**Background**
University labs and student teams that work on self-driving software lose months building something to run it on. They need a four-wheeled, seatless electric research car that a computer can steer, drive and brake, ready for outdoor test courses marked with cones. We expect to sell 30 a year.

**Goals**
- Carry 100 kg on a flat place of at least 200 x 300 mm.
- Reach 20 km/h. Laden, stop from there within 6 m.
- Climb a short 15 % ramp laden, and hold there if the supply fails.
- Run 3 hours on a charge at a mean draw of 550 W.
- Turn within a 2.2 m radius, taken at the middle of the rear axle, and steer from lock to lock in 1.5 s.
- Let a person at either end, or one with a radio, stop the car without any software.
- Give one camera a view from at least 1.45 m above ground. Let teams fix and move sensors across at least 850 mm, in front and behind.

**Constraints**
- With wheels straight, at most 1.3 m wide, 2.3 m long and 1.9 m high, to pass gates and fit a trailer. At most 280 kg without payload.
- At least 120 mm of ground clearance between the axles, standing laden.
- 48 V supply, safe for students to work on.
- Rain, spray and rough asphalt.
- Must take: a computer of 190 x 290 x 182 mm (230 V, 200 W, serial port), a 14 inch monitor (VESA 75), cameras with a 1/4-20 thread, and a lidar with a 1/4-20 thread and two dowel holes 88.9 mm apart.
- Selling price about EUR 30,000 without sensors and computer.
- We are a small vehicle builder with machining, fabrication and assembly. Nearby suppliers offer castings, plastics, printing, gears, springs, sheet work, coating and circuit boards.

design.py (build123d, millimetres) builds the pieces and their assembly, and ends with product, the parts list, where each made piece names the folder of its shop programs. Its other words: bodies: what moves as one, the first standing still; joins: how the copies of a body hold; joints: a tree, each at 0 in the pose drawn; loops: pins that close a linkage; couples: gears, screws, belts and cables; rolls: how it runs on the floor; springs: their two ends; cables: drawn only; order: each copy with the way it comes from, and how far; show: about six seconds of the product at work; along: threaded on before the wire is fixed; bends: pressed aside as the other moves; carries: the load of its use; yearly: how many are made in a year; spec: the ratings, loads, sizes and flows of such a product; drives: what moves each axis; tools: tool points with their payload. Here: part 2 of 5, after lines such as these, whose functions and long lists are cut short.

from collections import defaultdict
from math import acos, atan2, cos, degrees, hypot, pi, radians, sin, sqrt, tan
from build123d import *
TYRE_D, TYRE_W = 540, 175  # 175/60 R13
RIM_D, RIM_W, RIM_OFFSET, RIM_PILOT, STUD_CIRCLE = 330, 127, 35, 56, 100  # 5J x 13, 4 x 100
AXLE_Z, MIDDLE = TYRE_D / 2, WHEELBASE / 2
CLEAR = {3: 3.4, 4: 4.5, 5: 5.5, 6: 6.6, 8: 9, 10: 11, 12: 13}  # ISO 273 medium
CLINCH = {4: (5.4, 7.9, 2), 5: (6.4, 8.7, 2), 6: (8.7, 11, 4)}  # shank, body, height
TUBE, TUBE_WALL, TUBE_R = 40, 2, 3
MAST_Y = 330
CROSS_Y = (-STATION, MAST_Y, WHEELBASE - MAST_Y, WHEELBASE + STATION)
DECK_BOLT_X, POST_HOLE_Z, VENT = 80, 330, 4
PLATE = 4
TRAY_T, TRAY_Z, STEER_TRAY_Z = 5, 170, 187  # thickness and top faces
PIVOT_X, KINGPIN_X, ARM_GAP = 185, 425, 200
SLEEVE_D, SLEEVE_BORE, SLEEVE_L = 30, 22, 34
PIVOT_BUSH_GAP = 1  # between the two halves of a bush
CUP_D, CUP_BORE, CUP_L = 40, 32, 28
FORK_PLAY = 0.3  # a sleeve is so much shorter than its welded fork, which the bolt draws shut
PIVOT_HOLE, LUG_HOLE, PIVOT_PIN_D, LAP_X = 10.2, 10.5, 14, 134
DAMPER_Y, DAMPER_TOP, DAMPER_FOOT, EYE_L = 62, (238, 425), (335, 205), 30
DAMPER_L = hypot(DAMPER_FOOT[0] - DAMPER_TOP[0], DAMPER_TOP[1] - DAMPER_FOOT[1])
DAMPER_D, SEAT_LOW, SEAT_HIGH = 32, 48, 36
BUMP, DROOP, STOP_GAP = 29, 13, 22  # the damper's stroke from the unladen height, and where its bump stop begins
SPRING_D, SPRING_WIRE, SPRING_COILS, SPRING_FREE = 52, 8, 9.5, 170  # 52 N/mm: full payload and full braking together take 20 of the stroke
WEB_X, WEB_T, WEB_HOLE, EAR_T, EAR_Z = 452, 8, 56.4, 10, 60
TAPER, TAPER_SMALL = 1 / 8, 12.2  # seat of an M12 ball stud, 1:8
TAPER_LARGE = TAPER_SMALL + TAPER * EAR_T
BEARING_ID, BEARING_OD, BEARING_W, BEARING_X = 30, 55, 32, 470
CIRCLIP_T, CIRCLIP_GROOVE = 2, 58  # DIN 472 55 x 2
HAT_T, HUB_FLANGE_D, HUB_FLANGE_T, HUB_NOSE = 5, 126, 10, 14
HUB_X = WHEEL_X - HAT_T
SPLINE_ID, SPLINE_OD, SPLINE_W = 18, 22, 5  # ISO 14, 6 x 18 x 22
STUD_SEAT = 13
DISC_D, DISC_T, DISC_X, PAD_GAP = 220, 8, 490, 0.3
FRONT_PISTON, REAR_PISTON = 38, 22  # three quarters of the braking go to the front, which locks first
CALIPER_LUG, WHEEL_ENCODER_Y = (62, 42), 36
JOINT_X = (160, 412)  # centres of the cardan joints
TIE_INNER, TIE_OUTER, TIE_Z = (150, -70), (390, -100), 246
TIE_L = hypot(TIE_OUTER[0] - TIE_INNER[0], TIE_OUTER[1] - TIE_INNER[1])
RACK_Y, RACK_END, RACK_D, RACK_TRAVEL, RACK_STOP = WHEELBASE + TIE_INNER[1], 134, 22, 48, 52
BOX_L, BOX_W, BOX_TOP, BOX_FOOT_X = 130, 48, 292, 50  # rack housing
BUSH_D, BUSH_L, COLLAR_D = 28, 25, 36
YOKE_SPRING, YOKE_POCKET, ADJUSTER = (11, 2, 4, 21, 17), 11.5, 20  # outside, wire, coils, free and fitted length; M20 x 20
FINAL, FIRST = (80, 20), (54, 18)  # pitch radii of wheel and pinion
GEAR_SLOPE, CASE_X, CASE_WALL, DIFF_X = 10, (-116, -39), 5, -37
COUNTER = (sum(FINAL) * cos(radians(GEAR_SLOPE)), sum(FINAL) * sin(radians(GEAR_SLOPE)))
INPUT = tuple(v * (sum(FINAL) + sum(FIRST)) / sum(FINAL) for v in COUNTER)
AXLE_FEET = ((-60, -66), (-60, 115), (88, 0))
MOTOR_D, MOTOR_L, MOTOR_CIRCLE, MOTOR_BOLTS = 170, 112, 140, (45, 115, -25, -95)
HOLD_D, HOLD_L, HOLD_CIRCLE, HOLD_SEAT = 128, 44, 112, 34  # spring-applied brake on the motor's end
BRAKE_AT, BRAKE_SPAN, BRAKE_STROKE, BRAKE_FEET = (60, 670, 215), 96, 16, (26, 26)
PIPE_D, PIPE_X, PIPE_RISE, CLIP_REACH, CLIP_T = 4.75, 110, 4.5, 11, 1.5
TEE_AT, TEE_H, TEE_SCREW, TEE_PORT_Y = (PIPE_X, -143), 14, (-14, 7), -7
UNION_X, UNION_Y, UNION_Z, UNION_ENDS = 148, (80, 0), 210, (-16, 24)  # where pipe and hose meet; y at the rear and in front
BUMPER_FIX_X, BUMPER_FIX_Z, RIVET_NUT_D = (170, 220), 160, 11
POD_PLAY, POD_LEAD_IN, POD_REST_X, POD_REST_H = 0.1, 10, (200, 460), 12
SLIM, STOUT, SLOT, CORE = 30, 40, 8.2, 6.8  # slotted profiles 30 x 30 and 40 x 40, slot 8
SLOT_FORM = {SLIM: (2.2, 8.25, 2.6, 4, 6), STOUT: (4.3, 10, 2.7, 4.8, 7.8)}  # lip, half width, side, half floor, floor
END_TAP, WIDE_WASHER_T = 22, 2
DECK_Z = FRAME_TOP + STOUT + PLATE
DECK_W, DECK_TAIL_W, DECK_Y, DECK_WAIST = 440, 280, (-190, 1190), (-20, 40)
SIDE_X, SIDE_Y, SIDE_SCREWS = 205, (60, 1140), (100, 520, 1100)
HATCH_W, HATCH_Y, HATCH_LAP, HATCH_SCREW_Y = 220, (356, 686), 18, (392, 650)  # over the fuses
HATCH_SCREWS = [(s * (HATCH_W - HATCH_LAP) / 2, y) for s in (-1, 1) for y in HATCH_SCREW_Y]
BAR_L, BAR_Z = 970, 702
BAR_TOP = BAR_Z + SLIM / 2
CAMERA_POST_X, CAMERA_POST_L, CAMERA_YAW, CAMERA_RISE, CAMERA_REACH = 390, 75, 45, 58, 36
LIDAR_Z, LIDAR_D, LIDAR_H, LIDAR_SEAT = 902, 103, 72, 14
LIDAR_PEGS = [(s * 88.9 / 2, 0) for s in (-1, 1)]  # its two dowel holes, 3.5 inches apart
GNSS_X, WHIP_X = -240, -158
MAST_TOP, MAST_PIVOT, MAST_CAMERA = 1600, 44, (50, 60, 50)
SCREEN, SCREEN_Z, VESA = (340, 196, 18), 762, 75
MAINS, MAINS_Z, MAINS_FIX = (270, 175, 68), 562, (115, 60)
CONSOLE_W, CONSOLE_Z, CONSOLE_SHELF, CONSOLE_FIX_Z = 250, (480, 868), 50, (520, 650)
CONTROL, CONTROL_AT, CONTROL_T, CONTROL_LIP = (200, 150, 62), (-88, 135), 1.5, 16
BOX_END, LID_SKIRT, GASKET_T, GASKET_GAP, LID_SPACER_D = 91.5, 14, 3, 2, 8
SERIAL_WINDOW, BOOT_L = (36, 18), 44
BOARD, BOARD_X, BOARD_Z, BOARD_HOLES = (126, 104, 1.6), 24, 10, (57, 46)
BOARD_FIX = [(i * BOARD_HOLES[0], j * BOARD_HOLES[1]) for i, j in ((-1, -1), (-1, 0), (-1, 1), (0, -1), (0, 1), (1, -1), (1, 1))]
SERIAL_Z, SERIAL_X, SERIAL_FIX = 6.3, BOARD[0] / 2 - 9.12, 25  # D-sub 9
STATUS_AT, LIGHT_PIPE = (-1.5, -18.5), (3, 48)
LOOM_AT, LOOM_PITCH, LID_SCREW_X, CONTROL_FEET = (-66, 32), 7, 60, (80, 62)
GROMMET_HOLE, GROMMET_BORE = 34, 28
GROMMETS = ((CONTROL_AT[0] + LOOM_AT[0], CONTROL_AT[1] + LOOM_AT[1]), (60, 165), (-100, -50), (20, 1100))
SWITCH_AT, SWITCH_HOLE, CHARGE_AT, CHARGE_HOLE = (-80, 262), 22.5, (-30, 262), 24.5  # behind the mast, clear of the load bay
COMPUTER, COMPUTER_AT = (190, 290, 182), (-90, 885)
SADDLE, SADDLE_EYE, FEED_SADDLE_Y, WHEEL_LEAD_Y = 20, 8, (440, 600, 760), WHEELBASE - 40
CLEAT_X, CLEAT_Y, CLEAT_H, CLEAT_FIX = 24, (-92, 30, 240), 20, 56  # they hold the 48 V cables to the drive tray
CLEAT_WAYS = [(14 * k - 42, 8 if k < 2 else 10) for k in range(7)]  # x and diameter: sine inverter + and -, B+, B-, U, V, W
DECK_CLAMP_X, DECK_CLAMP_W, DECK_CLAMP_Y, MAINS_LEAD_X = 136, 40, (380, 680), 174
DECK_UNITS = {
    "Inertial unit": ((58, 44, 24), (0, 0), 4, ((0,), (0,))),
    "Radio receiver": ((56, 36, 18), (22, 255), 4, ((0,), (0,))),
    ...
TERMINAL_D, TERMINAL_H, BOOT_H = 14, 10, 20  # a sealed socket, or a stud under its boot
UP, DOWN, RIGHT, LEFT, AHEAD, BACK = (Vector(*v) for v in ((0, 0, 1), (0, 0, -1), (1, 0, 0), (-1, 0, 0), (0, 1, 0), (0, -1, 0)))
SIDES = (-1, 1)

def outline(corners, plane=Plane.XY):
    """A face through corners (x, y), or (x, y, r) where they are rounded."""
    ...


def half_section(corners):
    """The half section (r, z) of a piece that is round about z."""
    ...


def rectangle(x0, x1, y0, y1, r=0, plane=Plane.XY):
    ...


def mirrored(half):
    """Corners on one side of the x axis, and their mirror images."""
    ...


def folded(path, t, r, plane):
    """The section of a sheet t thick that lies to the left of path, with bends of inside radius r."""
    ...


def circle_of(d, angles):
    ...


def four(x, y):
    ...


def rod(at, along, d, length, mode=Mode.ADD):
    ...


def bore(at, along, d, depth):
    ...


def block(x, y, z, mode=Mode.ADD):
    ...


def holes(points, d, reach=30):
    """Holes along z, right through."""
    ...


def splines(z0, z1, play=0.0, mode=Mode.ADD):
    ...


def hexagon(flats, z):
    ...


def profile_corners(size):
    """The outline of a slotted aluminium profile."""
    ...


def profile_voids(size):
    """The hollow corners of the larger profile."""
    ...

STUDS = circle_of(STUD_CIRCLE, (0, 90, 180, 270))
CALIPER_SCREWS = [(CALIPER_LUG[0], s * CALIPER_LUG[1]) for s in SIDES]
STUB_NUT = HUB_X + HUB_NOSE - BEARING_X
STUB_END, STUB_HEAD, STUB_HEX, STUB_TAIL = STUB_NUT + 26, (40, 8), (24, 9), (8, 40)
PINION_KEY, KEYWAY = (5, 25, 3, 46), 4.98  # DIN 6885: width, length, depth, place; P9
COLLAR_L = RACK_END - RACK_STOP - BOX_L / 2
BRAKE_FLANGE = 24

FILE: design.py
def make_pod_rest():
    """Welded inside the cover; it rides up on the floor's lip and rests there with the screw holes in line."""
    half, ramp = (POD_REST_X[1] - POD_REST_X[0]) / 2, POD_REST_H / 2
    with BuildPart() as part:
        extrude(outline([(ramp - half, 0), (half - ramp, 0), (half, ramp), (half, POD_REST_H), (-half, POD_REST_H), (-half, ramp)]), PLATE)
    return part.part


# ---------------------------------------------------------------- deck and sensor rig
DECK_BOLTS = [(s * DECK_BOLT_X, y) for y in CROSS_Y for s in SIDES]
COMPUTER_FEET = (COMPUTER[0] / 2 - 12, COMPUTER[1] / 2 - 30)


def deck_unit_screws(size, at):
    return [(at[0] + s * (size[0] / 2 - 9), at[1]) for s in SIDES]


def make_deck():
    """Its top face is z = 0."""
    tail, wide = DECK_TAIL_W / 2, DECK_W / 2
    half = [(tail, DECK_Y[0], 12), (tail, DECK_WAIST[0], 20), (wide, DECK_WAIST[1], 20), (wide, DECK_Y[1], 4)]
    with BuildPart() as part:
        extrude(outline(half + [(-x, y, r) for x, y, r in half[::-1]]), -PLATE)
        holes([*DECK_BOLTS, (0, MAST_Y), *((s * SIDE_X, CROSS_Y[3]) for s in SIDES)], CLEAR[8])
        holes([(s * SIDE_X, y) for s in SIDES for y in SIDE_SCREWS], CLEAR[6])
        holes([(COMPUTER_AT[0] + x, COMPUTER_AT[1] + y) for x, y in four(*COMPUTER_FEET)], CLEAR[4])
        holes([(CONTROL_AT[0] + x, CONTROL_AT[1] + y) for x, y in four(*CONTROL_FEET)], CLEAR[4])
        holes([p for size, at, *_ in DECK_UNITS.values() for p in deck_unit_screws(size, at)], CLEAR[4])
        holes(GROMMETS, GROMMET_HOLE)
        holes([SWITCH_AT], SWITCH_HOLE)
        holes([CHARGE_AT], CHARGE_HOLE)
        extrude(rectangle(HATCH_LAP - HATCH_W / 2, HATCH_W / 2 - HATCH_LAP, HATCH_Y[0] + HATCH_LAP, HATCH_Y[1] - HATCH_LAP, 20), -PLATE, mode=Mode.SUBTRACT)
        holes(HATCH_SCREWS, CLINCH[4][0])
    return part.part


SUNK_HEAD = 9  # ISO 10642 M4


def make_deck_hatch():
    """The floor of the load bay; the fuses lie under it."""
    with BuildPart() as part:
        extrude(rectangle(-HATCH_W / 2, HATCH_W / 2, *HATCH_Y, 8), PLATE)
        with Locations(*((x, y, PLATE) for x, y in HATCH_SCREWS)):
            CounterSinkHole(CLEAR[4] / 2, SUNK_HEAD / 2, counter_sink_angle=90)
    return part.part


def slotted_profile(size, length, taps=(), crossings=()):
    """Along z from 0. taps: the ends whose core is tapped M8; crossings: where M8 screws pass along x."""
    with BuildPart() as part:
        extrude(outline(profile_corners(size)), length)
        for void in profile_voids(size):
            extrude(outline(void), length, mode=Mode.SUBTRACT)
        bore((0, 0, 0), UP, CORE, length)
        for end in taps:
            bore((0, 0, end * length), DOWN if end else UP, 8, END_TAP)
        for z in crossings:
            bore((-size / 2, 0, length / 2 + z), RIGHT, SLOT, size)
    return part.part


POST_L = BAR_Z - SLIM / 2 - DECK_Z
PROFILES = {
    "tail_bearer": (STOUT, DECK_TAIL_W, (), (-DECK_BOLT_X, DECK_BOLT_X)),
    "deck_bearer": (STOUT, DECK_W, (), (-SIDE_X, -DECK_BOLT_X, 0, DECK_BOLT_X, SIDE_X)),
    "side_rail": (SLIM, SIDE_Y[1] - SIDE_Y[0], (), ()),
    "portal_post": (SLIM, POST_L, (0, 1), ()),
    "rear_crossbar": (SLIM, BAR_L, (), (-DECK_BOLT_X, DECK_BOLT_X)),
    "front_crossbar": (SLIM, BAR_L, (), (-CAMERA_POST_X, GNSS_X, -SIDE_X, WHIP_X, 0, SIDE_X, CAMERA_POST_X)),
    "camera_post": (SLIM, CAMERA_POST_L, (0, 1), ()),
    "lidar_post": (SLIM, LIDAR_Z - LIDAR_SEAT - BAR_TOP, (0,), ()),
    "mast": (STOUT, MAST_TOP - DECK_Z, (0, 1), ()),
}


def make_tail_bearer():
    return slotted_profile(*PROFILES["tail_bearer"])


def make_deck_bearer():
    return slotted_profile(*PROFILES["deck_bearer"])


def make_side_rail():
    return slotted_profile(*PROFILES["side_rail"])


def make_portal_post():
    return slotted_profile(*PROFILES["portal_post"])


def make_rear_crossbar():
    return slotted_profile(*PROFILES["rear_crossbar"])


def make_front_crossbar():
    return slotted_profile(*PROFILES["front_crossbar"])


def make_camera_post():
    return slotted_profile(*PROFILES["camera_post"])


def make_lidar_post():
    return slotted_profile(*PROFILES["lidar_post"])


def make_mast():
    return slotted_profile(*PROFILES["mast"])


SHELF_HOLE_Y, CONSOLE_BEND_R = 24, 6


def make_console_plate():
    """Carries mains inverter, screen (VESA 75) and webcam; y = 0 lies on the rear posts."""
    low, top = CONSOLE_Z
    half = CONSOLE_W / 2 + 5
    with BuildPart() as part:
        extrude(folded([(CONSOLE_SHELF - PLATE, top), (-PLATE, top), (-PLATE, low)], PLATE, CONSOLE_BEND_R, Plane.YZ), half, both=True)
        side = [(half, low, 8), (half, BAR_Z - 30, 8), (55, SCREEN_Z - 20, 20), (55, top + 1)]
        extrude(outline(side + [(-c[0], *c[1:]) for c in side[::-1]], Plane.XZ), 80, both=True, mode=Mode.INTERSECT)
        for x, z in four(VESA / 2, VESA / 2):
            bore((x, 0, SCREEN_Z + z), BACK, CLEAR[4], PLATE)
        for x, z in four(*MAINS_FIX):
            bore((x, 0, MAINS_Z + z), BACK, CLEAR[5], PLATE)
        for x, z in ((s * DECK_BOLT_X, z) for s in SIDES for z in CONSOLE_FIX_Z):
            bore((x, 0, z), BACK, CLEAR[6], PLATE)
        bore((0, SHELF_HOLE_Y, top), DOWN, CLEAR[6], PLATE)
        extrude(rectangle(-50, 50, low + 35, BAR_Z - 50, 12, Plane.XZ), PLATE, mode=Mode.SUBTRACT)
    return part.part


SOCKET_WALL, SOCKET_PLAY, LIDAR_SOCKET = 4, 0.2, 30


def make_lidar_mount():
    """A socket over the post, under a round table; z = 0 is the post's end."""
    inside = SLIM / 2 + SOCKET_PLAY
    outside = SLIM / 2 + SOCKET_WALL
    with BuildPart() as part:
        rod((0, 0, LIDAR_SEAT - 6), UP, 100, 6)
        for p in LIDAR_PEGS:
            rod((*p, LIDAR_SEAT), UP, 3.8, 4)
        extrude(rectangle(-outside, outside, -outside, outside, 3, Plane.XY.offset(-LIDAR_SOCKET)), LIDAR_SOCKET + LIDAR_SEAT)
        extrude(outline([(-42, LIDAR_SEAT - 6), (-outside, -24), (outside, -24), (42, LIDAR_SEAT - 6)], Plane.XZ), 3, both=True)
        block((-inside, inside), (-inside, inside), (-LIDAR_SOCKET, 0), Mode.SUBTRACT)
        bore((0, 0, 0), UP, 15, LIDAR_SEAT - 6)
        bore((0, 0, 0), UP, CLEAR[6], LIDAR_SEAT)
        bore((0, -outside, -LIDAR_SOCKET / 2), AHEAD, CLEAR[6], 2 * outside)
    return part.part


MOUNT_FLOOR, LIMITER_D, LIMITER_FLANGE = 8, 11, (16, 1.5)


def limiter_seat():
    holes([(0, 0)], LIMITER_D + 0.3)
    bore((0, 0, MOUNT_FLOOR), DOWN, LIMITER_FLANGE[0] + 0.3, LIMITER_FLANGE[1])


def make_camera_mount():
    """Screwed on a short post; its shelf reaches along +x and lifts a side camera."""
    top = CAMERA_RISE
    with BuildPart() as part:
        extrude(outline([
            (-20, 0), (18, 0), (24, 14, 6), (24, top - 6, 3), (CAMERA_REACH + 16, top - 6, 2), (CAMERA_REACH + 16, top, 2), (8, top, 6), (-20, 26, 8),
        ], Plane.XZ), 20, both=True)
        extrude(rectangle(-21, 13, -14, 14, 4, Plane.XY.offset(MOUNT_FLOOR)), top, mode=Mode.SUBTRACT)
        with BuildSketch():
            with PolarLocations(11.5, 4, CAMERA_YAW):
                Rectangle(6, SLOT - 2 * SOCKET_PLAY)
        extrude(amount=-8)  # pegs in the post's slots
        block((CAMERA_REACH - 20, CAMERA_REACH - 16), (-20, 20), (top, top + 4))  # a fence that aims the camera's foot
        limiter_seat()
        bore((CAMERA_REACH, 0, top), DOWN, CLEAR[6], 6)
    return part.part


CHEEK, MAST_SOCKET, MAST_SHELF_Y = 6, 28, 46


def make_mast_head():
    """A cap over the mast's end, with two cheeks between which the camera tilts. A low shelf in front takes one with a 1/4-20 thread instead."""
    inside, outside, gap = STOUT / 2 + SOCKET_PLAY, STOUT / 2 + 5, MAST_CAMERA[0] / 2
    with BuildPart() as part:
        extrude(rectangle(-outside, outside, -outside, outside, 5, Plane.XY.offset(-MAST_SOCKET)), MAST_SOCKET + MOUNT_FLOOR)
        extrude(outline([(-outside, -14), (outside, -14), (gap + CHEEK, 0), (gap + CHEEK, MOUNT_FLOOR), (-gap - CHEEK, MOUNT_FLOOR), (-gap - CHEEK, 0)], Plane.XZ), 20, both=True)
        for x in (gap, -gap - CHEEK):
            extrude(outline([(-20, MOUNT_FLOOR), (20, MOUNT_FLOOR), (15, MAST_PIVOT + 16, 13), (-15, MAST_PIVOT + 16, 13)], Plane.YZ.offset(x)), CHEEK)
        extrude(rectangle(-20, 20, 0, MAST_SHELF_Y + 20, 5, Plane.XY.offset(-8)), 6)
        for x in (-20, 17):
            extrude(outline([(22, -26), (58, -7), (22, -7)], Plane.YZ.offset(x)), 3)
        bore((0, MAST_SHELF_Y, 0), DOWN, CLEAR[6], 10)
        block((-inside, inside), (-inside, inside), (-MAST_SOCKET, 0), Mode.SUBTRACT)
        limiter_seat()
        bore((-gap - CHEEK, 0, MAST_PIVOT), RIGHT, CLEAR[5], 2 * (gap + CHEEK))
    return part.part


# ---------------------------------------------------------------- controller
BOX_HALF, LID_UNDER = CONTROL[1] / 2, CONTROL[2] - CONTROL_T
BOX_H, SERIAL_MIDDLE = LID_UNDER - GASKET_GAP, BOARD_Z + BOARD[2] + SERIAL_Z
LID_SCREWS = four(LID_SCREW_X, BOX_HALF - 10.5)
BOARD_POSTS = [(BOARD_X + x, y) for x, y in BOARD_FIX]


def make_controller_box():
    """Floor, two walls and the lips that take the lid."""
    lip = BOX_HALF - CONTROL_LIP - 2
    with BuildPart() as part:
        path = [(-lip, BOX_H), (-BOX_HALF, BOX_H), (-BOX_HALF, 0), (BOX_HALF, 0), (BOX_HALF, BOX_H), (lip, BOX_H)]
        extrude(folded(path, CONTROL_T, CONTROL_T, Plane.YZ), BOX_END, both=True)
        holes(BOARD_POSTS, 4.2, CONTROL_T)
        holes(four(*CONTROL_FEET), CLINCH[4][0], CONTROL_T)
        holes([LOOM_AT], GROMMET_HOLE, CONTROL_T)
        holes([(x, y, BOX_H) for x, y in LID_SCREWS], CLINCH[4][0], CONTROL_T)
    return part.part


def serial_outline(more, z):
    wide, high = (v / 2 + more for v in SERIAL_WINDOW)
    return rectangle(-wide, wide, SERIAL_MIDDLE - high, SERIAL_MIDDLE + high, 3, Plane.XY.offset(z))


def make_controller_end():
    """Welded on all round, it closes the box."""
    with BuildPart() as part:
        extrude(rectangle(-BOX_HALF, BOX_HALF, 0, BOX_H, 2 * CONTROL_T), CONTROL_T)
    return part.part


def make_serial_end():
    """With the window for the nine-pin plug and its boot."""
    with BuildPart() as part:
        add(make_controller_end())
        extrude(serial_outline(0, 0), CONTROL_T, mode=Mode.SUBTRACT)
    return part.part


def make_controller_lid():
    """It overhangs the box on all sides."""
    half, top = CONTROL[0] / 2, CONTROL[2]
    with BuildPart() as part:
        extrude(folded([(half, top - LID_SKIRT), (half, top), (-half, top), (-half, top - LID_SKIRT)], CONTROL_T, CONTROL_T, Plane.XZ), BOX_HALF + 3, both=True)
        holes([(x, y, top) for x, y in LID_SCREWS], CLEAR[4], CONTROL_T)
        holes([(BOARD_X + STATUS_AT[0], STATUS_AT[1], top)], LIGHT_PIPE[0] + 0.2, CONTROL_T)
    return part.part


def make_lid_gasket():
    """Closed-cell foam under the lid; spacers let the screws squeeze it by a third."""
    with BuildPart() as part:
        extrude(rectangle(-BOX_END - 5, BOX_END + 5, -BOX_HALF - 1, BOX_HALF + 1, 4), GASKET_T)
        extrude(rectangle(6 - BOX_END, BOX_END - 6, 20 - BOX_HALF, BOX_HALF - 20, 4), GASKET_T, mode=Mode.SUBTRACT)
        holes(LID_SCREWS, LID_SPACER_D + 0.4)
    return part.part


def make_controller_board():
    with BuildPart() as part:
        extrude(rectangle(-BOARD[0] / 2, BOARD[0] / 2, -BOARD[1] / 2, BOARD[1] / 2, 3), BOARD[2])
        holes(BOARD_FIX + [(SERIAL_X, s * SERIAL_FIX / 2) for s in SIDES], 3.2)
    return part.part


# ---------------------------------------------------------------- standard fasteners
CAP_HEAD = {3: (5.5, 2.5), 4: (7, 3), 5: (8.5, 4), 6: (10, 5), 8: (13, 6), 10: (16, 8)}  # head, key
BUTTON_HEAD = {4: (7.6, 2.2, 2.5), 5: (9.5, 2.75, 3), 6: (10.5, 3.3, 4), 8: (14, 4.4, 5)}  # head, height, key
NUT = {8: (13, 6.8, 9.2, 4), 10: (16, 8.4, 11.4, 5), 12: (18, 10.8, 14.4, 6), 16: (24, 14.8, 19.6, 8)}  # flats, hexagon, locking, thin


def shank(d, length):
    tip = min(0.12 * d, 0.6)
    return [(0, -length), (d / 2 - tip, -length), (d / 2, tip - length), (d / 2, 0)]


def cap_screw(d, length):
    head, key = CAP_HEAD[d]
    with BuildPart() as part:
        revolve(half_section([*shank(d, length), (head / 2, 0), (head / 2, 0.9 * d), (head / 2 - 0.09 * d, d), (0, d)]), Axis.Z)
        extrude(hexagon(key, d), -0.55 * d, mode=Mode.SUBTRACT)
    return part.part


def button_screw(d, length, form=None):
    head, high, key = form or BUTTON_HEAD[d]
    with BuildPart() as part:
        revolve(half_section([*shank(d, length), (head / 2, 0), (head / 2, 0.15 * high), (0.42 * head, 0.55 * high), (0.24 * head, high), (0, high)]), Axis.Z)
        extrude(hexagon(key, high), -0.6 * high, mode=Mode.SUBTRACT)
    return part.part


def sunk_screw(d, length):
    head = 2.24 * d
    with BuildPart() as part:
        revolve(half_section([*shank(d, length)[:3], (d / 2, (d - head) / 2), (head / 2, 0), (0, 0)]), Axis.Z)
        extrude(hexagon(BUTTON_HEAD[d][2], 0), -0.45 * d, mode=Mode.SUBTRACT)
    return part.part


def make_yoke_adjuster():
    """A set screw with a flat point; z = 0 is its socket end."""
    r = ADJUSTER / 2
    with BuildPart() as part:
        revolve(half_section([(0, -ADJUSTER), (r - 1.5, -ADJUSTER), (r, 1.5 - ADJUSTER), (r, -1), (r - 1, 0), (0, 0)]), Axis.Z)
        extrude(hexagon(10, 0), -8, mode=Mode.SUBTRACT)
    return part.part


def hex_bolt(d, length):
    with BuildPart() as part:
        revolve(half_section([*shank(d, length), (0, 0)]), Axis.Z)
        extrude(hexagon(NUT[d][0], 0), {8: 5.3, 10: 6.4}[d])
    return part.part


def lock_nut(d):
    flats, high, whole, _ = NUT[d]
    with BuildPart() as part:
        extrude(hexagon(flats, 0), high)
        revolve(half_section([(0, high), (0.47 * flats, high), (0.4 * flats, whole), (0, whole)]), Axis.Z)
        holes([(0, 0)], d)
    return part.part


def thin_nut(d):
    with BuildPart() as part:
        extrude(hexagon(NUT[d][0], 0), NUT[d][3])
        holes([(0, 0)], d)
    return part.part


def ring(bore_d, d, length, z=0.0, edge=0):
    with BuildPart() as part:
        revolve(half_section([(bore_d / 2, z), (d / 2, z), (d / 2, z + length), (bore_d / 2, z + length)]), Axis.Z)
        if edge:
            chamfer(part.edges().filter_by(GeomType.CIRCLE), edge)
    return part.part


def round_part(corners):
    with BuildPart() as part:
        revolve(half_section(corners), Axis.Z)
    return part.part


def clinch_nut(d):
    stem, body, high = CLINCH[d]
    return round_part([(d / 2, -0.9), (stem / 2, -0.9), (stem / 2, 0), (body / 2, 0), (body / 2, high), (d / 2, high)])


def make_rivet_nut():
    # Setting it folds a bulge behind the wall, which is not drawn
    return round_part([(4, -16), (RIVET_NUT_D / 2, -16), (RIVET_NUT_D / 2, 0), (8, 0), (8, 1), (4, 1)])


def make_spacer_sleeve():
    """Takes a screw's force past a plastic floor."""
    r, rim, under = LIMITER_D / 2, LIMITER_FLANGE[0] / 2, MOUNT_FLOOR - LIMITER_FLANGE[1]
    return round_part([(4.2, 0), (r, 0), (r, under), (rim, under), (rim, MOUNT_FLOOR), (4.2, MOUNT_FLOOR)])


def make_light_pipe():
    r, long = LIGHT_PIPE[0] / 2, LIGHT_PIPE[1]
    return round_part([(0, -long), (r, -long), (r, 0), (r + 1.5, 0), (r + 1.5, 1.5, 1), (0, 1.5)])


def make_slot_nut():
    """Slides along x in a slot 8; z = 0 bears under the lips."""
    with BuildPart() as part:
        extrude(outline([(-3.9, 1.5), (-3.9, 0), (-7.5, 0), (-7.5, -2), (-5, -4.8), (5, -4.8), (7.5, -2), (7.5, 0), (3.9, 0), (3.9, 1.5)], Plane.YZ), 8, both=True)
        holes([(0, 0)], 6)
    return part.part


def make_key():
    wide, long, *_ = PINION_KEY
    with BuildPart() as part:
        with BuildSketch():
            SlotOverall(long, wide)
        extrude(amount=wide)
    return part.part


def make_circlip():
    with BuildPart() as part:
        revolve(half_section([(24.5, 0), (CIRCLIP_GROOVE / 2, 0), (CIRCLIP_GROOVE / 2, CIRCLIP_T), (24.5, CIRCLIP_T)]), Axis.Z)
        block((0, 40), (-6, 6), (0, CIRCLIP_T), Mode.SUBTRACT)
    return part.part


def grommet(inside, top):
    """Grips what lies between z = -PLATE and top."""
    r, seat = inside / 2, GROMMET_HOLE / 2
    return round_part([(r, -PLATE - 2), (seat + 2, -PLATE - 2), (seat + 2, -PLATE), (seat, -PLATE), (seat, top), (seat + 2, top), (seat + 2, top + 2), (r, top + 2)])


def make_grommet():
    return grommet(GROMMET_BORE, 0)


LOOM_WAYS = {"supply": (-1, -1), "coil": (0, -1), "buzzer": (1, -1), "stop": (0, 0), "radio": (1, 0), "steering": (-1, 1), "wheel": (0, 1), "CAN": (1, 1)}


def make_loom_seal():
    """Slit from each way outward, so that leads go in with their plugs on; it seals deck and controller box together."""
    body = grommet(0, CONTROL_T)
    with BuildPart() as part:
        add(body)
        holes([(LOOM_PITCH * i, LOOM_PITCH * j) for i, j in LOOM_WAYS.values()], 4)
    return part.part


def make_serial_boot():
    """Snaps into the window over the nine-pin plug; z = 0 is the wall's inner face."""
    with BuildPart() as part:
        extrude(serial_outline(2, 0), -1.5)
        extrude(serial_outline(0, 0), CONTROL_T)
        extrude(serial_outline(2, CONTROL_T), BOOT_L)
        extrude(serial_outline(-1, -1.5), BOOT_L, mode=Mode.SUBTRACT)
        bore((0, SERIAL_MIDDLE, 0), UP, 5, BOOT_L + CONTROL_T)
    return part.part


def make_terminal_boot():
    """Covers a stud and its lug, and grips the cable."""
    r = TERMINAL_D / 2 - 0.45
    return round_part([(r, 0), (r + 1.6, 0), (r + 1.6, TERMINAL_H + 3), (6.3, BOOT_H), (5, BOOT_H), (5, BOOT_H - 3), (r, TERMINAL_H + 2)])


def make_cleat():
    """Two halves that the screws close on the cables; they are drawn as one"""
    with BuildPart() as part:
        extrude(rectangle(-CLEAT_FIX - 6, CLEAT_FIX + 6, -8, 8, 3), CLEAT_H)
        for x, d in CLEAT_WAYS:
            bore((x, -8, CLEAT_H / 2), AHEAD, d, 16)
        holes([(s * CLEAT_FIX, 0) for s in SIDES], CLEAR[5])
    return part.part


def make_pipe_clip():
    """A rubber-lined P-clip; the pipe runs along y."""
    with BuildPart() as part:
        extrude(rectangle(-6, CLIP_REACH, -6, 6, 1), CLIP_T)
        rod((CLIP_REACH, -6, PIPE_RISE + 0.1), AHEAD, 2 * PIPE_RISE, 12)
        bore((CLIP_REACH, -6, PIPE_RISE), AHEAD, PIPE_D, 12)
        holes([(0, 0)], CLEAR[5])
    return part.part


def make_brake_tee():
    """Three M10 x 1 ports: the feed from +y, one branch up and one to -x."""
    with BuildPart() as part:
        extrude(rectangle(-22, 8, -14, 14, 3), TEE_H)
        bore((0, 14, PIPE_RISE), BACK, PIPE_D, 14 - TEE_PORT_Y)
        bore((-22, TEE_PORT_Y, PIPE_RISE), RIGHT, PIPE_D - 0.5, 22)
        bore((0, 0, TEE_H), DOWN, PIPE_D - 0.5, TEE_H - PIPE_RISE)
        holes([TEE_SCREW], CLEAR[5])
    return part.part


def make_hose_union():
    """The hose's bulkhead end, M10 x 1; z = 0 bears on the tab, and the pipe's flare nut enters from below."""
    with BuildPart() as part:
        revolve(half_section([(1.6, UNION_ENDS[0]), (5, UNION_ENDS[0]), (5, 0), (5.5, 0), (5.5, UNION_ENDS[1]), (1.6, UNION_ENDS[1])]), Axis.Z)
        extrude(hexagon(14, 0), 7)
        holes([(0, 0)], 3.2)
    return part.part


def make_post_key():
    """Lies half in the crossbar's slot and half in the post's, behind the lips of both, so that the post cannot turn; the origin is on the post's axis."""
    lip, *_, floor = SLOT_FORM[SLIM]
    half, reach, under = SLOT / 2 - 0.03, (floor + 0.1, SLIM / 2), lip + 0.1
    with BuildPart() as part:
        block(reach, (-half, half), (-4.6, 10))
        block(reach, (-7.5, 7.5), (-4.6, -under))
        block((SLIM / 2 - 4.6, SLIM / 2 - under), (-7.5, 7.5), (0.1, 10))
    return part.part


def saddle(d):
    """A self-adhesive base, and a tie round a cable along x."""
    with BuildPart() as part:
        extrude(rectangle(-SADDLE / 2, SADDLE / 2, -SADDLE / 2, SADDLE / 2, 2), 2.5)
        block((-2.4, 2.4), (-2.5, 2.5), (0, SADDLE_EYE))
        rod((-2.4, 0, SADDLE_EYE), RIGHT, d + 2.6, 4.8)
        bore((-2.4, 0, SADDLE_EYE), RIGHT, d + 0.2, 4.8)
    return part.part


def make_flat_clamp():
    """Holds leads that lie side by side along x."""
    half = DECK_CLAMP_W / 2
    with BuildPart() as part:
        extrude(rectangle(-10, 10, -half - 4, half + 4, 2), 1.3)
        block((-5, 5), (-half - 2, half + 2), (0, 8.5))
        block((-5, 5), (-half, half), (1.3, 6.7), Mode.SUBTRACT)
    return part.part


LUG_BARREL = (12, 12)  # how far from the screw, and how high


def make_earth_lug():
    with BuildPart() as part:
        extrude(rectangle(-5, 5, -5, LUG_BARREL[0] + 4, 4), 1)
        rod((0, LUG_BARREL[0], 0), UP, 6, LUG_BARREL[1])
        holes([(0, 0)], 5.3)
    return part.part


def end_cap(size, plug):
    """A plastic cap with a plug that is knocked into a tube or a profile's core."""
    with BuildPart() as part:
        extrude(rectangle(-size / 2, size / 2, -size / 2, size / 2, 3), 3)
        if plug > size / 2:
            extrude(rectangle(-plug / 2, plug / 2, -plug / 2, plug / 2, 2), -12)
            extrude(rectangle(2 - plug / 2, plug / 2 - 2, 2 - plug / 2, plug / 2 - 2, 2), -12, mode=Mode.SUBTRACT)
        else:
            rod((0, 0, 0), DOWN, plug, 10)
    return part.part


BRACKET, BRACKET_T = 80, 6


def make_corner_bracket():
    """Cast gusset bracket for 40 profiles; its legs lie along +x and +z."""
    with BuildPart() as part:
        extrude(outline([(0, 0), (BRACKET, 0), (BRACKET, BRACKET_T + 2), (BRACKET_T + 2, BRACKET), (0, BRACKET)], Plane.XZ), 19, both=True)
        block((BRACKET_T, BRACKET), (-15.5, 15.5), (BRACKET_T, BRACKET), Mode.SUBTRACT)
        bore((DECK_BOLT_X - STOUT / 2, 0, 0), UP, CLEAR[8], BRACKET_T)
        bore((0, 0, DECK_BOLT_X - STOUT / 2), RIGHT, CLEAR[6], BRACKET_T)
    return part.part


# ---------------------------------------------------------------- wheels and brakes, bought
SIPES = 40


def make_tyre():
    """Five ribs and four grooves, with sipes across the inner ribs; z = 0 is the wheel's middle plane."""
    r, w, seat, bead = TYRE_D / 2, TYRE_W / 2, RIM_D / 2, RIM_W / 2
    tread = []
    for z, drop in ((14, 0), (40, 1.5)):
        tread += [(r - drop, z - 3.5), (r - drop - 7, z - 2.5), (r - drop - 7, z + 2.5), (r - drop - 0.3 * (drop > 0), z + 3.5)]
    outside = [*tread, (r - 4, w - 12, 24), (r - 52, w + 5.5, 60), (seat + 19, bead + 12, 8), (seat + 18, bead), (seat, bead)]
    inside = [(seat, bead - 12), (seat + 20, bead - 8), (r - 52, w - 7, 40), (r - 14, w - 22, 18)]
    with BuildPart() as part:
        revolve(half_section(mirrored(outside + inside)), Axis.Z)
        with PolarLocations(r, SIPES, 180 / SIPES):
            Box(8, 3, 86, rotation=(20, 0, 0), mode=Mode.SUBTRACT)
    return part.part


RIM_T = 6


def make_rim():
    seat, bead, face = RIM_D / 2, RIM_W / 2, RIM_OFFSET
    with BuildPart() as part:
        revolve(half_section([
            (seat + 17, -bead - 4.5), (seat + 17, -bead), (seat, -bead), (seat, -36), (152, -26), (152, 28), (seat, 38), (seat, bead), (seat + 17, bead),
            (seat + 17, bead + 4.5), (seat - 4, bead + 4.5, 6), (seat - 4, 46), (146, 40, 10), (110, 53, 30), (78, face + RIM_T, 12), (RIM_PILOT / 2 + 0.05, face + RIM_T),
            (RIM_PILOT / 2 + 0.05, face), (79, face, 12), (110, 48, 30), (148, 33), (148, -28), (seat - 4, -38), (seat - 4, -bead - 4.5, 6),
        ]), Axis.Z)
        holes(STUDS, 14, 60)
        with Locations(*((x, y, face + RIM_T - 2) for x, y in STUDS)):
            Cone(7, 9.3, 4, mode=Mode.SUBTRACT)
        holes(circle_of(236, (22.5 + 45 * k for k in range(8))), 36, 60)
    return part.part


def make_wheel_stud():
    """z = 0 bears on the back of the hub's flange."""
    return round_part([(0, -4), (9, -4), (9, 0), (STUD_SEAT / 2 + 0.02, 0), (STUD_SEAT / 2 + 0.02, 8), (6, 9), (6, 41), (5, 42), (0, 42)])


def make_wheel_nut():
    """Its 60 degree cone starts at z = 0."""
    with BuildPart() as part:
        revolve(half_section([(0, 0), (7, 0), (9.3, 4), (9.3, 5), (0, 5)]), Axis.Z)
        extrude(hexagon(19, 5), 14)
        holes([(0, 0)], 12)
    return part.part


def make_brake_disc():
    """z = 0 lies on the hub's flange."""
    z0, z1, hat = DISC_X - DISC_T / 2 - HUB_X, DISC_X + DISC_T / 2 - HUB_X, HUB_FLANGE_D / 2 + 2
    with BuildPart() as part:
        revolve(half_section([(RIM_PILOT / 2 + 0.05, 0), (hat, 0), (hat, z0), (DISC_D / 2, z0), (DISC_D / 2, z1), (hat + 5, z1), (hat + 5, HAT_T, 3), (RIM_PILOT / 2 + 0.05, HAT_T)]), Axis.Z)
        holes(STUDS, CLEAR[12])
    return part.part


PISTON_AT, PAD_T, HOSE_D, CALIPER_T = 94, 8, 6, 2 * (DISC_X - WEB_X - WEB_T)
PAD_Z = DISC_X - DISC_T / 2 - PAD_GAP - WEB_X - WEB_T


def caliper(piston):
    """Fixed, with a piston on each side of the disc; the origin lies on the wheel's axis, on the web's outer face."""
    with BuildPart() as part:
        extrude(outline(mirrored([(126, 32, 12), (72, 36, 4)])), CALIPER_T)
        extrude(outline(mirrored([(96, 36), (CALIPER_LUG[0] + 10, CALIPER_LUG[1] + 12, 10), (CALIPER_LUG[0] - 10, CALIPER_LUG[1] + 12, 10), (CALIPER_LUG[0] - 10, CALIPER_LUG[1] - 10, 8), (76, 26)])), 12)
        bore((0, 0, PAD_Z), UP, DISC_D + 6, CALIPER_T - 2 * PAD_Z)
        block((71, 114), (-24.2, 24.2), (PAD_Z - PAD_T, CALIPER_T - PAD_Z + PAD_T), Mode.SUBTRACT)
        bore((PISTON_AT, 0, 4), UP, piston + 0.06, CALIPER_T - 8)
        holes(CALIPER_SCREWS, 8, 12)
        rod((PISTON_AT, 0, 0), DOWN, 14, 10)
        bore((PISTON_AT, 0, 4), DOWN, HOSE_D + 0.4, 14)  # inlet
        for s in SIDES:
            rod((112, s * 20, 0), DOWN, 7, 9)  # bleed valves
    return part.part


def caliper_piston(d):
    """A piston with its pad."""
    with BuildPart() as part:
        rod((PISTON_AT, 0, 4), UP, d, PAD_Z - PAD_T - 4)
        block((78, 108), (-24, 24), (PAD_Z - PAD_T, PAD_Z))
    return part.part


MASTER_BORE, MASTER_PISTON, MASTER_PORTS, MASTER_FEEDS = 16, 96, (34, 86), (45, 95)
BRAKE_BITE = round(4 * PAD_GAP * (FRONT_PISTON**2 + REAR_PISTON**2) / MASTER_BORE**2)  # the stroke that closes all eight pads


def make_master_cylinder():
    """Along z from its flange; x points up."""
    with BuildPart() as part:
        extrude(rectangle(-17, 17, -BRAKE_FLANGE - 9, BRAKE_FLANGE + 9, 9), 10)
        rod((0, 0, -PLATE), UP, 22, PLATE)
        rod((0, 0, 0), UP, 30, 118)
        for z in MASTER_FEEDS:
            rod((0, 0, z), RIGHT, 19, 24)
            bore((24, 0, z), LEFT, 14, 10)
        for z, across in zip(MASTER_PORTS, (22, 44)):  # one outlet for the rear circuit, two for the front
            rod((0, 22, z), BACK, 14, across)
            bore((0, 22, z), BACK, PIPE_D + 0.4, across)
        bore((0, 0, -PLATE), UP, MASTER_BORE + 0.06, MASTER_PISTON + PLATE + BRAKE_STROKE)
        holes([(0, s * BRAKE_FLANGE) for s in SIDES], 6, 10)
    return part.part


def make_reservoir():
    with BuildPart() as part:
        extrude(rectangle(-20, 20, 32, 108, 8, Plane.YZ.offset(24)), 44)
        rod((68, 0, 70), RIGHT, 32, 10)
        for z in MASTER_FEEDS:
            rod((24, 0, z), LEFT, 10, 9)
    return part.part


ACTUATOR_ROD = 30
PUSH_ROD_END = ACTUATOR_ROD - BRAKE_SPAN


def make_master_piston():
    # Push rod and both pistons are drawn as one
    r = MASTER_BORE / 2
    return round_part([(0, PUSH_ROD_END - 12), (4, PUSH_ROD_END - 12), (4, 0), (r, 0), (r, MASTER_PISTON), (0, MASTER_PISTON)])


def make_actuator_case():
    """Electric cylinder with its motor alongside; z = 0 is its flange, x points up."""
    with BuildPart() as part:
        extrude(rectangle(-19, 19, -BRAKE_FLANGE - 9, BRAKE_FLANGE + 9, 9), -10)
        rod((0, 0, 0), UP, 22, PLATE)
        rod((0, 0, -120), UP, 34, 120)
        rod((44, 0, -120), UP, 42, 90)
        rod((44, 0, -30), UP, 38, 22)  # spring-applied brake
        rod((60, 0, -19), RIGHT, 6, 12)  # its hand release
        extrude(rectangle(-22, 68, -23, 23, 20, Plane.XY.offset(-120)), -28)
        block((68, 78), (-8, 8), (-142, -126))  # socket
        bore((0, 0, PLATE), DOWN, 14.06, 70 + PLATE)
        holes([(0, s * BRAKE_FLANGE) for s in SIDES], 6, 10)
    return part.part


def make_actuator_rod():
    return round_part([(0, -70), (7, -70), (7, ACTUATOR_ROD), (4, ACTUATOR_ROD), (4, ACTUATOR_ROD - 16), (0, ACTUATOR_ROD - 16)])

# ---------------------------------------------------------------- joints and dampers, bought
def make_pivot_bush():
    """Polyurethane top-hat half; one goes into each end of a sleeve, so that both legs of a wishbone share the braking force."""
    h, r, seat, face = SLEEVE_L / 2, PIVOT_PIN_D / 2 + 0.04, SLEEVE_BORE / 2 + 0.045, TUBE / 2 - FORK_PLAY
    return round_part([(r, PIVOT_BUSH_GAP / 2), (seat, PIVOT_BUSH_GAP / 2), (seat, h), (SLEEVE_D / 2, h), (SLEEVE_D / 2, face), (r, face)])


def ball_socket(ball, top):
    """Hollows a seat for a ball at the origin, open toward +z."""
    Sphere(ball / 2 + 0.03, mode=Mode.SUBTRACT)
    revolve(half_section([(0, 0), (0.41 * ball, 0.28 * ball), (0.41 * ball + 0.6 * (top - 0.28 * ball), top), (0, top)]), Axis.Z, mode=Mode.SUBTRACT)


def make_ball_housing():
    h, r = CUP_L / 2, CUP_BORE / 2 + 0.04
    with BuildPart() as part:
        revolve(half_section([(0, -h - 3), (r + 3, -h - 3), (r + 3, -h), (r, -h), (r, h - 1), (r - 1, h), (0, h)]), Axis.Z)
        ball_socket(22, h)
    return part.part


def ball_stud(seat, skirt):
    """A 22 ball with its boot, and its M12 stud along +z, which a 6 key holds; the 1:8 taper starts at z = seat."""
    neck, top, end = 6, seat + EAR_T - 0.8, seat + EAR_T + STUD_THREAD
    with BuildPart() as part:
        Sphere(11)
        revolve(half_section([
            (0, 0), (neck, 0), (neck, seat - 4), (skirt[0] - 4, seat - 4), (skirt[0] - 2, skirt[1]), (skirt[0], skirt[1]), (skirt[0] - 1, seat - 2),
            (TAPER_LARGE / 2 + TAPER / 2, seat - 1), (TAPER_SMALL / 2 + 0.4 * TAPER, top), (6, top), (6, end - 1), (5, end), (0, end),
        ]), Axis.Z)
        extrude(hexagon(6, end), -5, mode=Mode.SUBTRACT)
    return part.part


BALL_SEAT, TIE_SEAT = ARM_GAP / 2 - EAR_Z - EAR_T, AXLE_Z - EAR_T / 2 - TIE_Z
TIE_SHANK, TIE_ENGAGED, SOCKET_STUB, STUD_THREAD = 56, 24, 14, 17
SOCKET_BACK = TIE_INNER[0] - RACK_END


def make_ball_stud():
    return ball_stud(BALL_SEAT, (15, 19))


def make_tie_stud():
    return ball_stud(TIE_SEAT, (14, 14))


def make_tie_end():
    """Outer tie rod end; its M12 shank lies along -x."""
    with BuildPart() as part:
        revolve(half_section([(0, -14), (16, -14, 5), (16, 9.5), (0, 9.5)]), Axis.Z)
        rod((0, 0, 0), LEFT, 17, TIE_SHANK)
        bore((-TIE_SHANK, 0, 0), RIGHT, 12, TIE_ENGAGED + 8)
        ball_socket(22, 9.5)
    return part.part


def make_tie_socket():
    """Screwed in by its 27 hexagon; on the rack, each is tightened against the other."""
    with BuildPart() as part:
        revolve(half_section([(0, -SOCKET_BACK - SOCKET_STUB), (6, -SOCKET_BACK - SOCKET_STUB), (6, -SOCKET_BACK), (13, -SOCKET_BACK), (13, 7), (11, 8), (0, 8)]), Axis.Z)
        extrude(hexagon(27, 1 - SOCKET_BACK), 11)
        ball_socket(20, 8)
    return part.part


TIE_ROD_L = TIE_L - TIE_SHANK + TIE_ENGAGED


def make_tie_rod():
    with BuildPart() as part:
        Sphere(10)
        revolve(half_section([(0, 0), (4.5, 0), (4.5, 16), (6, 24), (6, TIE_ROD_L), (0, TIE_ROD_L)]), Axis.Z)
    return part.part


BELLOWS_L, BELLOWS_WALL, BELLOWS_NECK, BELLOWS_SQUEEZE = 136, 1.5, 72, 0.3
FOLDS, FOLD_PITCH, FOLD_R = 11, 11, (28, 20)  # crest and root; the folds are not pulled flat at full lock
CLIP_W, NECK_BEAD = 7, 1.5
BELLOWS_CLIP, NECK_CLIP = (d + 2 * (BELLOWS_WALL - BELLOWS_SQUEEZE) for d in (COLLAR_D, 12))


def make_bellows():
    """From the rack bush's collar at z = 0 to a neck that is clamped to the tie rod; a bead keeps the clip on."""
    seat, ball = COLLAR_D / 2 + BELLOWS_WALL, Vector(0, 0, TIE_INNER[0] - BOX_L / 2)
    way = Vector(TIE_OUTER[1] - TIE_INNER[1], 0, TIE_OUTER[0] - TIE_INNER[0]).normalized()
    outside = [(seat, 0), (seat, COLLAR_L - 2), *((FOLD_R[k % 2], BELLOWS_L - FOLD_PITCH * (FOLDS - (k + 1) / 2)) for k in range(2 * FOLDS))]
    cuff = 6 - BELLOWS_SQUEEZE + BELLOWS_WALL
    neck = Plane(origin=ball + way * BELLOWS_NECK, x_dir=AHEAD.cross(way), z_dir=way)
    with BuildPart() as part:
        rod(neck.origin + way * (NECK_BEAD + CLIP_W), way, 2 * (cuff + NECK_BEAD), NECK_BEAD)
        for less, mode in ((0, Mode.ADD), (BELLOWS_WALL, Mode.SUBTRACT)):
            revolve(half_section([(0, 0), *((r - less, z) for r, z in outside), (0, BELLOWS_L)]), Axis.Z, mode=mode)
            loft([Face(Wire.make_circle(outside[-1][0] - less, Plane.XY.offset(BELLOWS_L))), Face(Wire.make_circle(cuff - less, neck))], mode=mode)
            rod(neck.origin, way, 2 * (cuff - less), CLIP_W + 2 * NECK_BEAD, mode)
    return part.part


def damper_eye(z):
    rod((0, -10, z), AHEAD, 24, 20)
    bore((0, -10, z), AHEAD, PIVOT_PIN_D + 0.08, 20)


DAMPER_TUBE, DAMPER_ROD_D, DAMPER_PISTON = 150, 12, (115, 125)
SPIGOT_Z, SPIGOT_R = DAMPER_L - SEAT_HIGH - 6, SPRING_D / 2 - SPRING_WIRE - 0.5


def make_damper_body():
    """From its eye at the origin; threaded M32 x 1.5 for the spring's ring nut."""
    r = DAMPER_D / 2
    low, high = DAMPER_PISTON[0] - BUMP, DAMPER_PISTON[1] + DROOP
    with BuildPart() as part:
        revolve(half_section([(0, 10), (8, 10), (8, 20), (r, 28), (r, DAMPER_TUBE), (0, DAMPER_TUBE)]), Axis.Z)
        damper_eye(0)
        bore((0, 0, low), UP, 26.06, high - low)
        bore((0, 0, high), UP, DAMPER_ROD_D + 0.06, DAMPER_TUBE)
    return part.part


def make_damper_rod():
    """Piston, rod, upper spring seat and eye."""
    r, seat, (low, high) = DAMPER_ROD_D / 2, DAMPER_L - SEAT_HIGH, DAMPER_PISTON
    with BuildPart() as part:
        revolve(half_section([
            (0, low), (13, low), (13, high), (r, high), (r, SPIGOT_Z), (SPIGOT_R, SPIGOT_Z), (SPIGOT_R, seat),
            (SPRING_D / 2, seat), (SPRING_D / 2, seat + 3), (8, seat + 10), (8, DAMPER_L - 10), (0, DAMPER_L - 10),
        ]), Axis.Z)
        damper_eye(DAMPER_L)
    return part.part


def make_bump_stop():
    """Grips the damper's rod; it meets the tube before the piston meets its floor."""
    r, tip = DAMPER_ROD_D / 2 - 0.15, DAMPER_TUBE + STOP_GAP
    return round_part([(r, tip), (11, tip, 2), (15, SPIGOT_Z), (r, SPIGOT_Z)])


def make_eye_spacer():
    r, h = PIVOT_HOLE / 2, (EYE_L - FORK_PLAY) / 2
    return round_part([(r, 0), (PIVOT_PIN_D / 2, 0), (PIVOT_PIN_D / 2, 10.1), (10, 10.1), (10, h), (r, h)])


def make_spring_nut():
    with BuildPart() as part:
        revolve(half_section([(DAMPER_D / 2, -9), (SPRING_D / 2 + 1, -9), (SPRING_D / 2 + 1, 0), (DAMPER_D / 2, 0)]), Axis.Z)
        holes(circle_of(SPRING_D + 4, range(0, 360, 60)), 5)
    return part.part


# ---------------------------------------------------------------- drive, bought
def fork(way, along):
    """A cardan fork round the origin; its back lies toward way on z, its eyes on the axis along."""
    plane = Plane(origin=(0, 0, 0), x_dir=UP * way, z_dir=along)
    extrude(outline([(32, -12), (32, 12), (-12, 12, 11), (-12, -12, 11)], plane), 28, both=True)
    extrude(outline([(22, -13), (22, 13), (-13, 13), (-13, -13)], plane), 18, both=True, mode=Mode.SUBTRACT)
    bore(along * -28, along, 14.06, 56)


def make_cardan_cross():
    with BuildPart() as part:
        Box(18, 18, 16)
        for along in (RIGHT, AHEAD):
            rod(along * -27, along, 14, 54)
            rod(along * -17.9, along, 16, 35.8)
    return part.part


OUTPUT_X, OUTPUT_DEPTH = 118, 36
SNAP_DEPTH, SNAP_WIRE, SNAP_D = 30, 1.6, 19.4  # the ring that keeps a shaft in its side gear


def make_inner_yoke():
    shoulder = OUTPUT_X - JOINT_X[0]
    with BuildPart() as part:
        fork(-1, RIGHT)
        rod((0, 0, shoulder), UP, 32, -shoulder - 32)
        splines(shoulder - OUTPUT_DEPTH + 2, shoulder, 0.04)
        with BuildSketch(Plane.XY.offset(shoulder - SNAP_DEPTH)):
            Circle(SPLINE_OD)
            Circle(SPLINE_ID / 2 - SNAP_WIRE - 0.1, mode=Mode.SUBTRACT)
        extrude(amount=SNAP_WIRE / 2 + 0.05, both=True, mode=Mode.SUBTRACT)
    return part.part


def make_snap_ring():
    """Closes into the yoke's groove on the way in, and opens behind the side gear's splines."""
    with BuildPart() as part:
        with BuildSketch(Plane.XZ):
            with Locations(((SNAP_D - SNAP_WIRE) / 2, 0)):
                Circle(SNAP_WIRE / 2)
        revolve(axis=Axis.Z, revolution_arc=320)
    return part.part


SHAFT_L, PLUNGE = JOINT_X[1] - JOINT_X[0], 10


def make_shaft_sleeve():
    with BuildPart() as part:
        fork(1, AHEAD)
        rod((0, 0, 32), UP, 30, 100)
        splines(70, 132, mode=Mode.SUBTRACT)
    return part.part


def make_shaft_slider():
    with BuildPart() as part:
        fork(-1, AHEAD)
        rod((0, 0, -32), DOWN, 24, SHAFT_L - 164 - PLUNGE)
        splines(70 + PLUNGE - SHAFT_L, 132 + PLUNGE - SHAFT_L, 0.04)
    return part.part


def make_outer_yoke():
    """Its splined stub passes through the hub and ends in M16."""
    shoulder = BEARING_X - JOINT_X[1]
    with BuildPart() as part:
        fork(1, RIGHT)
        rod((0, 0, 32), UP, 38, shoulder - 32)
        splines(shoulder, shoulder + STUB_NUT - 4, 0.04)
        rod((0, 0, shoulder), UP, 16, STUB_END)
    return part.part


AXLE_PLANE = Plane.YZ  # the transaxle's sections lie across the axle
CASE_SPLIT = -76
GEAR_BEARINGS = [((0, 0), (35, 62, 14), x) for x in (-113, 5)] + [(at, (17, 40, 12), x) for at in (COUNTER, INPUT) for x in (-112, -54)]
MOTOR_SCREWS = [(INPUT[0] + y, INPUT[1] + z) for y, z in circle_of(MOTOR_CIRCLE, MOTOR_BOLTS)]


def case_section(x, less):
    """The outline round the three gears."""
    radii, reach = (FINAL[0] + 10 - less, FIRST[0] + 10 - less, 40 - less), (0, sum(FINAL), sum(FINAL) + sum(FIRST))
    leans = [acos((radii[k] - radii[k + 1]) / (reach[k + 1] - reach[k])) for k in range(2)]
    on = lambda k, a: Vector(reach[k] + radii[k] * cos(a), radii[k] * sin(a))
    edges = [Edge.make_three_point_arc(on(0, leans[0]), on(0, pi), on(0, -leans[0])), Edge.make_three_point_arc(on(2, leans[1]), on(2, 0), on(2, -leans[1]))]
    for s in SIDES:
        edges += [Edge.make_line(on(k, s * leans[k]), on(k + 1, s * leans[k])) for k in range(2)]
        edges.append(Edge.make_three_point_arc(on(1, s * leans[0]), on(1, s * sum(leans) / 2), on(1, s * leans[1])))
    return AXLE_PLANE.offset(x) * Face(Wire(edges)).rotate(Axis.Z, GEAR_SLOPE)


def transaxle_shell(x0, x1):
    """The part of the case between x0 and x1; the origin lies on the axle."""
    left, right = CASE_X
    with BuildPart() as part:
        extrude(case_section(left, 0), right - left, dir=RIGHT)
        extrude(case_section(CASE_SPLIT - 6, -4), 12, dir=RIGHT)
        rod((right - 8, *INPUT), RIGHT, MOTOR_CIRCLE + 18, 8)
        revolve(outline([(right, 0), (right, 52), (8, 52, 10), (26, 36, 10), (40, 26), (116, 26), (116, 0)]), Axis.X)
        for x, y in AXLE_FEET:
            rod((x, y, TRAY_Z - AXLE_Z), UP, 26, 90)
        extrude(case_section(left + CASE_WALL, CASE_WALL), right - left - 2 * CASE_WALL, dir=RIGHT, mode=Mode.SUBTRACT)
        for at, (_, d, w), x in GEAR_BEARINGS:
            rod((x, *at), RIGHT, d + 8, w)
        bore((right - CASE_WALL, 0, 0), RIGHT, 93, 5 - right + CASE_WALL)
        bore((left, 0, 0), RIGHT, 28.1, 232)
        bore((19, 0, 0), RIGHT, 40, 80)
        bore((left, 0, 0), RIGHT, 40, 3)
        bore((right - CASE_WALL, *INPUT), RIGHT, 30, CASE_WALL)
        for at, (_, d, w), x in GEAR_BEARINGS:
            bore((x, *at), RIGHT, d, w)
        for y, z in MOTOR_SCREWS:
            bore((right - 8, y, z), RIGHT, CLEAR[8], 8)
        for x, y in AXLE_FEET:
            bore((x, y, TRAY_Z - AXLE_Z), UP, 10, 22)
        rod((-58, 0, FINAL[0] + 8), UP, 14, 12)  # filler and vent
        block((x0, x1), (-150, 300), (-150, 150), Mode.INTERSECT)
    return part.part


def make_transaxle_case():
    return transaxle_shell(CASE_SPLIT, 130)


def make_transaxle_cover():
    return transaxle_shell(-130, CASE_SPLIT)


def shaft_along_x(steps):
    """A round piece from (x, r) corners."""
    with BuildPart() as part:
        revolve(outline(steps), Axis.X)
    return part.part


def make_differential_carrier():
    """Cage with ring gear and cross pin."""
    # All gears of the transaxle are drawn at their pitch circles
    r = FINAL[0] - 0.2
    with BuildPart() as part:
        revolve(outline([
            (-113, 14.05), (-113, 17.47), (-99, 17.47), (-99, 21), (-95, 21), (-91, 60), (-97, 66), (-97, r), (-78, r), (-78, 44), (-6, 44, 12), (2, 21), (5, 21), (5, 17.47),
            (19, 17.47), (19, 14.05), (DIFF_X + 27.1, 14.05), (DIFF_X + 27.1, 27), (DIFF_X + 20, 34), (DIFF_X - 20, 34), (DIFF_X - 27.1, 27), (DIFF_X - 27.1, 14.05),
        ]), Axis.X)
        extrude(rectangle(DIFF_X - 20, DIFF_X + 20, -20, 20, 8, Plane.XZ), 50, both=True, mode=Mode.SUBTRACT)
        rod((DIFF_X, 0, -42), UP, 12, 84)
    return part.part


def make_bevel_pinion():
    return round_part([(6.03, 14), (9.6, 14), (17.6, 25.2), (12, 31.5), (6.03, 31.5)])


def side_gear(length):
    """Bevel gear with its output shaft along z, from the differential's centre."""
    with BuildPart() as part:
        revolve(half_section([(0, 10.2), (13.8, 10.2), (25, 18.2), (22, 27), (14, 27), (14, length), (0, length)]), Axis.Z)
        splines(length - OUTPUT_DEPTH, length, mode=Mode.SUBTRACT)
        bore((0, 0, length - SNAP_DEPTH - SNAP_WIRE / 2 - 0.05), UP, SPLINE_OD + 0.4, SNAP_WIRE + 0.1)
    return part.part


def make_countershaft():
    small, large = FINAL[1] - 0.2, FIRST[0] - 0.2
    return shaft_along_x([(-111.9, 0), (-111.9, 8.47), (-100, 8.47), (-100, 11), (-98, 11), (-98, small), (-76, small), (-76, 14), (-72, 14), (-72, large), (-57, large), (-57, 11), (-54, 11), (-54, 8.47), (-42.1, 8.47), (-42.1, 0)])


def make_input_pinion():
    r = FIRST[1] - 0.2
    with BuildPart() as part:
        revolve(outline([(-111.9, 0), (-111.9, 8.47), (-100, 8.47), (-100, 11), (-74, 11), (-74, r), (-56, r), (-56, 11), (-54, 11), (-54, 8.47), (-41, 8.47), (-41, 0)]), Axis.X)
        block((-68, -41), (-5, 5), (-5, 5), Mode.SUBTRACT)
    return part.part


MOTOR_PHASES, PHASE_Y, MOTOR_BOX = (65, 83, 101), MOTOR_D / 2 + 8, 28
HOLD_SCREWS, HOLD_DRIVE, HOLD_SOCKET_Z = circle_of(HOLD_CIRCLE, (60, 180, 300)), 14, 30


def make_motor_stator():
    """Finned housing with laminations, bearings, encoder and terminal box; z = 0 is its flange, x points up."""
    r = MOTOR_D / 2
    with BuildPart() as part:
        revolve(half_section([
            (10.03, 0), (r - 4, 0), (r - 4, 14), (r - 12, 14), (r - 12, MOTOR_L - 14), (r - 4, MOTOR_L - 14), (r - 4, MOTOR_L, 4),
            (10.03, MOTOR_L), (10.03, MOTOR_L - 20), (45.5, MOTOR_L - 20), (45.5, 16), (10.03, 16),
        ]), Axis.Z)
        with BuildSketch(Plane.XY.offset(14)):
            with PolarLocations(r - 7, 24):
                Rectangle(14, 4)
        extrude(amount=MOTOR_L - 28)
        block((-MOTOR_BOX, MOTOR_BOX), (r - 14, r + 18), (MOTOR_PHASES[0] - 11, MOTOR_L - 1))
        for z in MOTOR_PHASES:
            rod((-MOTOR_BOX, PHASE_Y, z), LEFT, TERMINAL_D, TERMINAL_H)
        socket((MOTOR_BOX, PHASE_Y, MOTOR_PHASES[1]), RIGHT)  # encoder
        for y, z in circle_of(MOTOR_CIRCLE, MOTOR_BOLTS):
            bore((z, -y, 0), UP, 8, 13)
        for p in HOLD_SCREWS:
            bore((*p, MOTOR_L), DOWN, 5, 13)
    return part.part


def make_motor_rotor():
    with BuildPart() as part:
        revolve(half_section([(0, -2), (10, -2), (10, 16.1), (14, 16.1), (14, 22), (45, 22), (45, MOTOR_L - 26), (14, MOTOR_L - 26), (14, MOTOR_L - 20.1), (10, MOTOR_L - 20.1), (10, MOTOR_L + 2), (0, MOTOR_L + 2)]), Axis.Z)
        block((-4.96, 4.96), (-4.96, 4.96), (-27, -2))  # splined end
        half = HOLD_DRIVE / 2 - 0.04
        block((-half, half), (-half, half), (MOTOR_L + 2, MOTOR_L + 18))  # drives the brake's disc
    return part.part


def make_motor_brake():
    """Magnet, springs and armature; z = 0 lies on the motor, x points up. Its lever frees the car to be pushed."""
    r = HOLD_D / 2
    with BuildPart() as part:
        revolve(half_section([(12, 0), (r, 0), (r, HOLD_L, 3), (0, HOLD_L), (0, 20), (12, 20), (12, 14.1), (48.2, 14.1), (48.2, 3.9), (12, 3.9)]), Axis.Z)
        rod((0, 4 - r, HOLD_SOCKET_Z), BACK, 8, 40)
        rod((0, -r - 30, HOLD_SOCKET_Z), BACK, 16, 18)
        socket((r - 1, 0, HOLD_SOCKET_Z), RIGHT)
        holes(HOLD_SCREWS, CLEAR[5], HOLD_L)
        for p in HOLD_SCREWS:
            bore((*p, HOLD_SEAT), UP, 10, HOLD_L)
    return part.part


def make_motor_brake_disc():
    with BuildPart() as part:
        with BuildSketch(Plane.XY.offset(4)):
            Circle(48)
            Rectangle(HOLD_DRIVE, HOLD_DRIVE, mode=Mode.SUBTRACT)
        extrude(amount=10)
    return part.part


def keyed_end(z0, z1, key_z):
    """A 14 mm shaft end with its key on -x."""
    rod((0, 0, z0), UP, 14, z1 - z0)
    block((-9, 0), (-2.5, 2.5), (key_z - PINION_KEY[1] / 2, key_z + PINION_KEY[1] / 2))
